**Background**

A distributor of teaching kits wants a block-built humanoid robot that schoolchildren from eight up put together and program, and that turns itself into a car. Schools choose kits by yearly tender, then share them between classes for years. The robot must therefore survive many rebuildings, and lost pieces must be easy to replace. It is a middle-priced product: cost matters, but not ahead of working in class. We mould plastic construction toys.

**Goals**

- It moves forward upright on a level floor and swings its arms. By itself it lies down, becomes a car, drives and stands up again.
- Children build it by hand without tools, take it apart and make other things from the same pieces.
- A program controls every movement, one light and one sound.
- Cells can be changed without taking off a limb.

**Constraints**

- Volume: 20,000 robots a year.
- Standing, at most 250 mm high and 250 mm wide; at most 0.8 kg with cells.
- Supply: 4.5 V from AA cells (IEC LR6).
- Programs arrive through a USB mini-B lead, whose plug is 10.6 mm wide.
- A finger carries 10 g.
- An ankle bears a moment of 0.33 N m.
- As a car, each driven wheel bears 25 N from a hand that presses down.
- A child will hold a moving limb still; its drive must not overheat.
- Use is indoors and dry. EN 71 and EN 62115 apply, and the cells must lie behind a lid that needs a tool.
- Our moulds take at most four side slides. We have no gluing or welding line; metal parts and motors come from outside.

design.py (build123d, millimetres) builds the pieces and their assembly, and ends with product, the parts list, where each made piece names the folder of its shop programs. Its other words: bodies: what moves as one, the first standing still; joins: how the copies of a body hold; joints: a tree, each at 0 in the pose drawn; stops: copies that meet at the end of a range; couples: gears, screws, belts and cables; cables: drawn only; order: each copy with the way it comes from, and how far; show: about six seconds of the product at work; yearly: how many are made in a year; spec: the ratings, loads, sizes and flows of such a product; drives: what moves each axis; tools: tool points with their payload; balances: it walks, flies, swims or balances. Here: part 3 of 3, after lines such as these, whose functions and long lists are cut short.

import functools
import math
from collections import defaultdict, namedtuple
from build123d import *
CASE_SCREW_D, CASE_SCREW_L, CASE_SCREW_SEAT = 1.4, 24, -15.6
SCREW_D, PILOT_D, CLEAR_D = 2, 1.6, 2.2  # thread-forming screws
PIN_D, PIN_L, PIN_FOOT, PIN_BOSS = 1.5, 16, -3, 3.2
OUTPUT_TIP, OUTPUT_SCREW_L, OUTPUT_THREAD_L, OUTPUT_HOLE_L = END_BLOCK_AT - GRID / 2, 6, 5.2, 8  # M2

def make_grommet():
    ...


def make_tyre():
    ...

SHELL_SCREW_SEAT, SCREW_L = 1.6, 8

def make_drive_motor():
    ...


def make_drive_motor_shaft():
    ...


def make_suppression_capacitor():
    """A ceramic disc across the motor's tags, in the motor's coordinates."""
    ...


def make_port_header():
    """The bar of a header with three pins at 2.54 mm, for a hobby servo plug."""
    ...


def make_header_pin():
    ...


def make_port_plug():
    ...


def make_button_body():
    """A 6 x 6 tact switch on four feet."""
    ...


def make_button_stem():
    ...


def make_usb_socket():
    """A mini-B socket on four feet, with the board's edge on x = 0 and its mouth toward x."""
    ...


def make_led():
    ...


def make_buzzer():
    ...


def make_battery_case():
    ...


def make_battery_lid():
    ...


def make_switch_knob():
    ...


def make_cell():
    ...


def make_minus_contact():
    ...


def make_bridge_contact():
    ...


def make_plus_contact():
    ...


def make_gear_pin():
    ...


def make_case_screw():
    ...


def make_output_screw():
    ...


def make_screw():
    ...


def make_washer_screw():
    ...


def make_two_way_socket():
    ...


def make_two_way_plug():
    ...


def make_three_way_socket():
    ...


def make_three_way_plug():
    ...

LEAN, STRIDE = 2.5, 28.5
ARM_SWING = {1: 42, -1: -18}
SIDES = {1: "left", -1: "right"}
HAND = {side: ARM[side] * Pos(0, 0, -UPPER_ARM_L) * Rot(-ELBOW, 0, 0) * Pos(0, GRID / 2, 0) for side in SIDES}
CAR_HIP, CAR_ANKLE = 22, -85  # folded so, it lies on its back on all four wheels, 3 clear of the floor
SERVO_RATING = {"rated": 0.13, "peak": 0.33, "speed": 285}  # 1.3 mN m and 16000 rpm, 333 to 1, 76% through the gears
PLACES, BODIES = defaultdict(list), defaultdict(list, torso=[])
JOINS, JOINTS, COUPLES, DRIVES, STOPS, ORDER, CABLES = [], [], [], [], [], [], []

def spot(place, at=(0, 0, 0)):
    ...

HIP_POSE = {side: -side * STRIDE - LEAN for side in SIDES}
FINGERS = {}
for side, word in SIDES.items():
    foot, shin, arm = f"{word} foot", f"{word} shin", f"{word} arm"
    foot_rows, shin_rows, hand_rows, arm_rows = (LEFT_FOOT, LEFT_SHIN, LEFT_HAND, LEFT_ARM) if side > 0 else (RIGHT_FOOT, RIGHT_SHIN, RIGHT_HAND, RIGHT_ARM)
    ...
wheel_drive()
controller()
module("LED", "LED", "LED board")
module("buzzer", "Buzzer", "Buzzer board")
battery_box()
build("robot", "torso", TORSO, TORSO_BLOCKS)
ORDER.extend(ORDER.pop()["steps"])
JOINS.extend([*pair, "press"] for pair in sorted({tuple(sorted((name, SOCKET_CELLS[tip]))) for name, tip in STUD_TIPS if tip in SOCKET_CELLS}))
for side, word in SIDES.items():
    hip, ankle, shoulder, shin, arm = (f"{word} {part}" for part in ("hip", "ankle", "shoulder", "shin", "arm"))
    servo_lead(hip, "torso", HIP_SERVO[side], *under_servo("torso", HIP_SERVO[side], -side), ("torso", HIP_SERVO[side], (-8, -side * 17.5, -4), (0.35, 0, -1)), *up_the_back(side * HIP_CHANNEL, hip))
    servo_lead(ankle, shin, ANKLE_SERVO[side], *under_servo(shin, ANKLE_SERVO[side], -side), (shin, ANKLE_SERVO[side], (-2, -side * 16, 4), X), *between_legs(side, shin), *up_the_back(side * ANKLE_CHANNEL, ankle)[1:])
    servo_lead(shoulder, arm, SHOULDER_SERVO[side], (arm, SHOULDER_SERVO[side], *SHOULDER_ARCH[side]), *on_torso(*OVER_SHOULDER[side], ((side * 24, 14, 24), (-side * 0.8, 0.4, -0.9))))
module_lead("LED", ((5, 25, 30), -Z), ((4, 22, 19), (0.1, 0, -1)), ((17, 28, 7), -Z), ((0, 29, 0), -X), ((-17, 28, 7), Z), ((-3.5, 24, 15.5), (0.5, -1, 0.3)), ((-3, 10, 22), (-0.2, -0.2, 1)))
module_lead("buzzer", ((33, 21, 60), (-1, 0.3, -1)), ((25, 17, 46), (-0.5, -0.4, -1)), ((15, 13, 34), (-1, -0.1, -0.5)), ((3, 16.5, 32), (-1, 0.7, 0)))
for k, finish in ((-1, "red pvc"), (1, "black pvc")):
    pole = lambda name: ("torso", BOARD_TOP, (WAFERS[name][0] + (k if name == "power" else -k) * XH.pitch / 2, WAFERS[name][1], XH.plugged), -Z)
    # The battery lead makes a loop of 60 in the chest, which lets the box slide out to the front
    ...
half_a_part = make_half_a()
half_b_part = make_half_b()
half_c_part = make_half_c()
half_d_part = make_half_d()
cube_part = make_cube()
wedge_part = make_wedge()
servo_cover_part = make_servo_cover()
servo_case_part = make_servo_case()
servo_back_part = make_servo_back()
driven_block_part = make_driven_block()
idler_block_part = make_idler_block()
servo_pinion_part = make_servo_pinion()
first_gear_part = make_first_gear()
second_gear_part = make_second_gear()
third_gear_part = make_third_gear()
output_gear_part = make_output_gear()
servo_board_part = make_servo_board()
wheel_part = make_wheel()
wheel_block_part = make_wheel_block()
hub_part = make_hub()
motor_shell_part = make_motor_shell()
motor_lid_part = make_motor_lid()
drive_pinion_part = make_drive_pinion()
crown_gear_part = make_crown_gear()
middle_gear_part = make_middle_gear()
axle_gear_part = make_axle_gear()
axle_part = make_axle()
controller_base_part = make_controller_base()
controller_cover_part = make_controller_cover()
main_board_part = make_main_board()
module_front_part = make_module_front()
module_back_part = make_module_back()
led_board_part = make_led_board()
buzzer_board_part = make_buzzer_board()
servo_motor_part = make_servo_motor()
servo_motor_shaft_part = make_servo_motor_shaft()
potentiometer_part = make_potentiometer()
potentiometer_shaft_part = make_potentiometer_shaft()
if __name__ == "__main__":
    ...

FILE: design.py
    grommet_part = make_grommet()
    gear_pin_part = make_gear_pin()
    case_screw_part = make_case_screw()
    screw_part = make_screw()
    washer_screw_part = make_washer_screw()
    output_screw_part = make_output_screw()
    drive_motor_part = make_drive_motor()
    drive_motor_shaft_part = make_drive_motor_shaft()
    suppression_capacitor_part = make_suppression_capacitor()
    tyre_part = make_tyre()
    port_header_part = make_port_header()
    header_pin_part = make_header_pin()
    port_plug_part = make_port_plug()
    two_way_socket_part = make_two_way_socket()
    two_way_plug_part = make_two_way_plug()
    three_way_socket_part = make_three_way_socket()
    three_way_plug_part = make_three_way_plug()
    button_body_part = make_button_body()
    button_stem_part = make_button_stem()
    usb_socket_part = make_usb_socket()
    led_part = make_led()
    buzzer_part = make_buzzer()
    battery_case_part = make_battery_case()
    battery_lid_part = make_battery_lid()
    switch_knob_part = make_switch_knob()
    minus_contact_part = make_minus_contact()
    bridge_contact_part = make_bridge_contact()
    plus_contact_part = make_plus_contact()
    cell_part = make_cell()
    assembly = Compound(children=[
        *[place * half_a_part for place in PLACES["Half A"]],  # Half A
        *[place * half_b_part for place in PLACES["Half B"]],  # Half B
        *[place * half_c_part for place in PLACES["Half C"]],  # Half C
        *[place * half_d_part for place in PLACES["Half D"]],  # Half D
        *[place * cube_part for place in PLACES["Cube"]],  # Cube
        *[place * cube_part for place in PLACES["Clear cube"]],  # Clear cube
        *[place * wedge_part for place in PLACES["Wedge"]],  # Wedge
        *[place * wedge_part for place in PLACES["Clear wedge"]],  # Clear wedge
        *[place * servo_cover_part for place in PLACES["Servo cover"]],  # Servo cover
        *[place * servo_case_part for place in PLACES["Servo case"]],  # Servo case
        *[place * servo_back_part for place in PLACES["Servo back"]],  # Servo back
        *[place * driven_block_part for place in PLACES["Driven block"]],  # Driven block
        *[place * idler_block_part for place in PLACES["Idler block"]],  # Idler block
        *[place * servo_pinion_part for place in PLACES["Servo pinion"]],  # Servo pinion
        *[place * first_gear_part for place in PLACES["First gear"]],  # First gear
        *[place * second_gear_part for place in PLACES["Second gear"]],  # Second gear
        *[place * third_gear_part for place in PLACES["Third gear"]],  # Third gear
        *[place * output_gear_part for place in PLACES["Output gear"]],  # Output gear
        *[place * servo_board_part for place in PLACES["Servo board"]],  # Servo board
        *[place * wheel_part for place in PLACES["Wheel"]],  # Wheel
        *[place * wheel_block_part for place in PLACES["Wheel block"]],  # Wheel block
        *[place * hub_part for place in PLACES["Hub"]],  # Hub
        *[place * motor_shell_part for place in PLACES["Motor shell"]],  # Motor shell
        *[place * motor_lid_part for place in PLACES["Motor lid"]],  # Motor lid
        *[place * drive_pinion_part for place in PLACES["Drive pinion"]],  # Drive pinion
        *[place * crown_gear_part for place in PLACES["Crown gear"]],  # Crown gear
        *[place * middle_gear_part for place in PLACES["Middle gear"]],  # Middle gear
        *[place * axle_gear_part for place in PLACES["Axle gear"]],  # Axle gear
        *[place * axle_part for place in PLACES["Axle"]],  # Axle
        *[place * controller_base_part for place in PLACES["Controller base"]],  # Controller base
        *[place * controller_cover_part for place in PLACES["Controller cover"]],  # Controller cover
        *[place * main_board_part for place in PLACES["Main board"]],  # Main board
        *[place * module_front_part for place in PLACES["Module front"]],  # Module front
        *[place * module_back_part for place in PLACES["Module back"]],  # Module back
        *[place * led_board_part for place in PLACES["LED board"]],  # LED board
        *[place * buzzer_board_part for place in PLACES["Buzzer board"]],  # Buzzer board
        *[place * servo_motor_part for place in PLACES["Servo motor"]],  # Servo motor
        *[place * servo_motor_shaft_part for place in PLACES["Servo motor shaft"]],  # Servo motor shaft
        *[place * potentiometer_part for place in PLACES["Potentiometer"]],  # Potentiometer
        *[place * potentiometer_shaft_part for place in PLACES["Potentiometer shaft"]],  # Potentiometer shaft
        *[place * grommet_part for place in PLACES["Grommet"]],  # Grommet
        *[place * gear_pin_part for place in PLACES["Gear pin"]],  # Gear pin
        *[place * case_screw_part for place in PLACES["Case screw"]],  # Case screw
        *[place * screw_part for place in PLACES["Screw"]],  # Screw
        *[place * washer_screw_part for place in PLACES["Washer screw"]],  # Washer screw
        *[place * output_screw_part for place in PLACES["Output screw"]],  # Output screw
        *[place * drive_motor_part for place in PLACES["Drive motor"]],  # Drive motor
        *[place * drive_motor_shaft_part for place in PLACES["Drive motor shaft"]],  # Drive motor shaft
        *[place * suppression_capacitor_part for place in PLACES["Suppression capacitor"]],  # Suppression capacitor
        *[place * tyre_part for place in PLACES["Tyre"]],  # Tyre
        *[place * port_header_part for place in PLACES["Port header"]],  # Port header
        *[place * header_pin_part for place in PLACES["Header pin"]],  # Header pin
        *[place * port_plug_part for place in PLACES["Port plug"]],  # Port plug
        *[place * two_way_socket_part for place in PLACES["Two-way socket"]],  # Two-way socket
        *[place * two_way_plug_part for place in PLACES["Two-way plug"]],  # Two-way plug
        *[place * three_way_socket_part for place in PLACES["Three-way socket"]],  # Three-way socket
        *[place * three_way_plug_part for place in PLACES["Three-way plug"]],  # Three-way plug
        *[place * button_body_part for place in PLACES["Button body"]],  # Button body
        *[place * button_stem_part for place in PLACES["Button stem"]],  # Button stem
        *[place * usb_socket_part for place in PLACES["USB socket"]],  # USB socket
        *[place * led_part for place in PLACES["LED"]],  # LED
        *[place * buzzer_part for place in PLACES["Buzzer"]],  # Buzzer
        *[place * battery_case_part for place in PLACES["Battery case"]],  # Battery case
        *[place * battery_lid_part for place in PLACES["Battery lid"]],  # Battery lid
        *[place * switch_knob_part for place in PLACES["Switch knob"]],  # Switch knob
        *[place * minus_contact_part for place in PLACES["Minus contact"]],  # Minus contact
        *[place * bridge_contact_part for place in PLACES["Bridge contact"]],  # Bridge contact
        *[place * plus_contact_part for place in PLACES["Plus contact"]],  # Plus contact
        *[place * cell_part for place in PLACES["Cell"]],  # Cell
    ])


def made(folder, finish, material="ABS"):
    return {"folder": folder, "material": material, "finish": finish}


def bought(name, material, finish, grams, **more):
    return {"bought": name, "material": material, "finish": finish, "grams": grams, **more}


def pose(left_hip, right_hip, left_ankle, right_ankle, left_arm, right_arm):
    """Joint values for servo angles that are counted from straight."""
    return {"left hip": left_hip - HIP_POSE[1], "right hip": right_hip - HIP_POSE[-1], "left ankle": left_ankle - STRIDE, "right ankle": right_ankle + STRIDE,
            "left shoulder": left_arm - ARM_SWING[1], "right shoulder": right_arm - ARM_SWING[-1]}


def both_sides(hip, ankle, arm, axle, driven=0):
    return {**pose(hip, hip, ankle, ankle, arm, arm), "drive axle": axle - driven}


DRAWN_POSE = pose(HIP_POSE[1], HIP_POSE[-1], STRIDE, -STRIDE, ARM_SWING[1], ARM_SWING[-1])

# Hips, ankles, arms and axle: it crouches, leans back over its flat soles until the tyres land, rolls away from its feet, tips them up on their heels and folds them
FOLDING = [(25, -25, 0, 0), (84, 12, -60, 0), (28, 56, -30, 125), (-40, 36, 0, 410), (CAR_HIP, CAR_ANKLE, 15, 410)]
FOLDING_SECONDS, RUN = [0.5, 1.2, 0.5, 0.7, 0.8], 720
CASE_GREY, GEAR_WHITE = "#bdbdbe plastic", "#f0ede2 plastic"
GEAR_STEEL = "alloy steel 42CrMo4"  # at stall the servo's last two meshes carry 16 and 58 N on a tooth, too much for plastics of this size
SERVO_MOTOR = "brushed DC motor M10, 10 x 8 x 12, 4.5 V, 16000 rpm, stall 1.3 mN m at 0.55 A, knurled shaft"
POT = "servo potentiometer 9 mm, 5k linear, 220 degrees, hardened 1.5 mm shaft"
WHEEL_MOTOR = "brushed DC motor 030, 15.5 x 12 x 18.6, 4.5 V, 7000 rpm, stall 2.5 mN m at 0.5 A, knurled shaft"
HEADER = "pin header with three separate 0.64 pins at 2.54 mm, 3 A"
BUTTON = "tact switch 6 x 6 x 12, surface mount, 50 mA"
BOX = "battery holder with screwed lid and switch 3 x AA, 69 x 49 x 18, 4.5 V"

product = {
    "name": "Block-built transforming humanoid robot",
    "yearly": 20000,
    "pieces": {
        "Half A": made("half_a", "#c3c2c5 plastic"),
        "Half B": made("half_b", "#1b2496 plastic"),
        "Half C": made("half_c", "#9cdde0 plastic"),
        "Half D": made("half_d", "#2494dc plastic"),
        "Cube": made("cube", "#f7f1ee plastic"),
        "Clear cube": made("cube", "clear"),
        "Wedge": made("wedge", "#56585e plastic"),
        "Clear wedge": made("wedge", "clear"),
        "Servo cover": made("servo_cover", CASE_GREY),
        "Servo case": made("servo_case", CASE_GREY),
        "Servo back": made("servo_back", CASE_GREY),
        "Driven block": made("driven_block", CASE_GREY),
        "Idler block": made("idler_block", CASE_GREY),
        "Servo pinion": made("servo_pinion", GEAR_WHITE, "PA6"),
        "First gear": made("first_gear", GEAR_WHITE, "PA6"),
        "Second gear": made("second_gear", "steel", GEAR_STEEL),
        "Third gear": made("third_gear", "steel", GEAR_STEEL),
        "Output gear": made("output_gear", "steel", GEAR_STEEL),
        "Servo board": made("servo_board", "green", "FR4"),
        "Wheel": made("wheel", "#1c1a19 plastic"),
        "Wheel block": made("wheel_block", CASE_GREY),
        "Hub": made("hub", CASE_GREY),
        "Motor shell": made("motor_shell", CASE_GREY),
        "Motor lid": made("motor_lid", CASE_GREY),
        "Drive pinion": made("drive_pinion", GEAR_WHITE, "acetal (POM)"),
        "Crown gear": made("crown_gear", GEAR_WHITE, "PA6"),
        "Middle gear": made("middle_gear", GEAR_WHITE, "acetal (POM)"),
        "Axle gear": made("axle_gear", GEAR_WHITE, "PA6"),
        "Axle": made("axle", "nickel", "cold-heading steel C10C"),
        "Controller base": made("controller_base", CASE_GREY),
        "Controller cover": made("controller_cover", "clear"),
        "Main board": made("main_board", "blue", "FR4"),
        "Module front": made("module_front", "clear"),
        "Module back": made("module_back", "clear"),
        "LED board": made("led_board", "blue", "FR4"),
        "Buzzer board": made("buzzer_board", "blue", "FR4"),
        "Servo motor": bought(SERVO_MOTOR, "steel", "zinc steel", 3.3),
        "Servo motor shaft": bought(SERVO_MOTOR, "steel", "steel", 0.06),
        "Potentiometer": bought(POT, "plastic", "black plastic", 0.5),
        "Potentiometer shaft": bought(POT, "steel", "steel", 0.2),
        "Grommet": bought("cable strain relief for a 2.4 mm lead, 3.4 mm neck", "rubber", "black rubber", 0.1),
        "Gear pin": bought(f"dowel pin {PIN_D} x {PIN_L}, hardened to 60 HRC and ground", "steel", "steel", 0.22),
        "Case screw": {"bought": f"TAPPING {CASE_SCREW_D}x{CASE_SCREW_L}"},
        "Screw": {"bought": f"TAPPING {SCREW_D}x{SCREW_L}"},
        "Washer screw": bought("washer head screw for plastics 2 x 6, cross recess", "steel", "zinc steel", 0.25, threads=[{"male": True, "d": SCREW_D, "pitch": -0.9, "from": [0, 0, 0], "to": [0, 0, -6]}]),
        "Output screw": {"bought": f"ISO7045 M{SCREW_D}x{OUTPUT_SCREW_L}"},
        "Drive motor": bought(WHEEL_MOTOR, "steel", "zinc steel", 11),
        "Drive motor shaft": bought(WHEEL_MOTOR, "steel", "steel", 0.3),
        "Suppression capacitor": bought("ceramic disc capacitor 100 nF 50 V", "ceramic", "#c98a3a plastic", 0.1),
        "Tyre": bought("tyre ring, NBR 70, 35 across its middle when free", "rubber", "black rubber", 0.9),
        "Port header": bought(HEADER, "plastic", "black plastic", 0.06),
        "Header pin": bought(HEADER, "brass", "gold", 0.04),
        "Port plug": bought("servo lead plug, 3 ways, 2.54 mm pitch, 3 A", "plastic", "black plastic", 0.4),
        "Two-way socket": bought("JST XH board socket, 2 ways, 3 A", "plastic", "white plastic", 0.2),
        "Two-way plug": bought("JST XH lead plug, 2 ways, 3 A", "plastic", "white plastic", 0.25),
        "Three-way socket": bought("JST XH board socket, 3 ways, 3 A", "plastic", "white plastic", 0.25),
        "Three-way plug": bought("JST XH lead plug, 3 ways, 3 A", "plastic", "white plastic", 0.3),
        "Button body": bought(BUTTON, "plastic", "black plastic", 0.25),
        "Button stem": bought(BUTTON, "plastic", "black plastic", 0.12),
        "USB socket": bought("USB mini-B board socket, 5 ways, surface mount, 1 A", "steel", "nickel", 0.7),
        "LED": bought("LED 5 mm blue, 2.8 V 10 mA", "plastic", "#8f9dff plastic", 0.3),
        "Buzzer": bought("piezo buzzer 12 x 7.5, 3 V 2 mA", "plastic", "black plastic", 0.8),
        "Battery case": bought(BOX, "plastic", "#1b1a1a plastic", 14),
        "Battery lid": bought(BOX, "plastic", "#1b1a1a plastic", 6),
        "Switch knob": bought(BOX, "plastic", "#1b1a1a plastic", 0.1),
        "Minus contact": bought(BOX, "spring steel", "nickel", 0.3),
        "Bridge contact": bought(BOX, "spring steel", "nickel", 0.6),
        "Plus contact": bought(BOX, "spring steel", "nickel", 0.2),
        "Cell": {"bought": "CELL AA", "grams": 23},
    },
    "bodies": dict(BODIES),
    "joins": JOINS,
    "joints": JOINTS,
    "stops": STOPS,
    "couples": COUPLES,
    "drives": DRIVES,
    "tools": [{"on": FINGERS[side], "at": spot(HAND[side], (side * 105, 0, -60)), "payload_kg": 0.01} for side in SIDES],
    "balances": True,
    # Rails: 4.5 V from three LR6 cells through the box's switch, which is the only stop, the red and black pair and the 3 A power socket to a resettable fuse that holds 1.1 A and trips at 2 A.
    # With all motors stalled the cells give 2.3 A and sag to 2.7 V, or 2.2 V when they are spent. 3.3 V, 150 mA from the main board's buck-boost converter, which runs down to 1.8 V.
    # Six servos (0.55 A stall each): 4.5 V, ground and a pulse from the processor by a three-wire lead each; on each servo board a processor reads the potentiometer and a 1.8 A bridge drives the motor.
    # If a servo stands still for 2 s under more than 40% drive, its processor holds it at 40% (0.13 N m, 0.4 W in the motor) until it moves again.
    # Wheel motor (0.5 A stall): the main board's 1.2 A bridge, socket M2, a red and black pair.
    # LED (3 mA) and buzzer (2 mA): a processor pin each, with 3.3 V and ground, by a three-wire lead from a sensor port.
    "cables": CABLES,
    "order": ORDER,
    "show": [
        {"light": True, "move": pose(HIP_POSE[-1], HIP_POSE[1], -STRIDE, STRIDE, ARM_SWING[-1], ARM_SWING[1]), "seconds": 0.55},
        {"move": DRAWN_POSE, "seconds": 0.55},
        *[{"move": both_sides(*angles), "seconds": seconds} for angles, seconds in zip(FOLDING, FOLDING_SECONDS)],
        {"move": both_sides(*FOLDING[-1], driven=RUN), "seconds": 0.7, "steady": True},
        *[{"move": both_sides(*angles, driven=RUN), "seconds": seconds} for angles, seconds in zip(FOLDING[-2::-1], FOLDING_SECONDS[:0:-1])],
        {"move": DRAWN_POSE, "seconds": FOLDING_SECONDS[0]},
    ],
    "spec": {"grams": 730, "volts": 4.5, "loads": [{"joint": "left ankle", "newton_metres": SERVO_RATING["peak"]}, *[{"on": f"Tyre-{k}", "newtons": 25, "way": [0, -1, 0]} for k in (1, 2)]]},
}
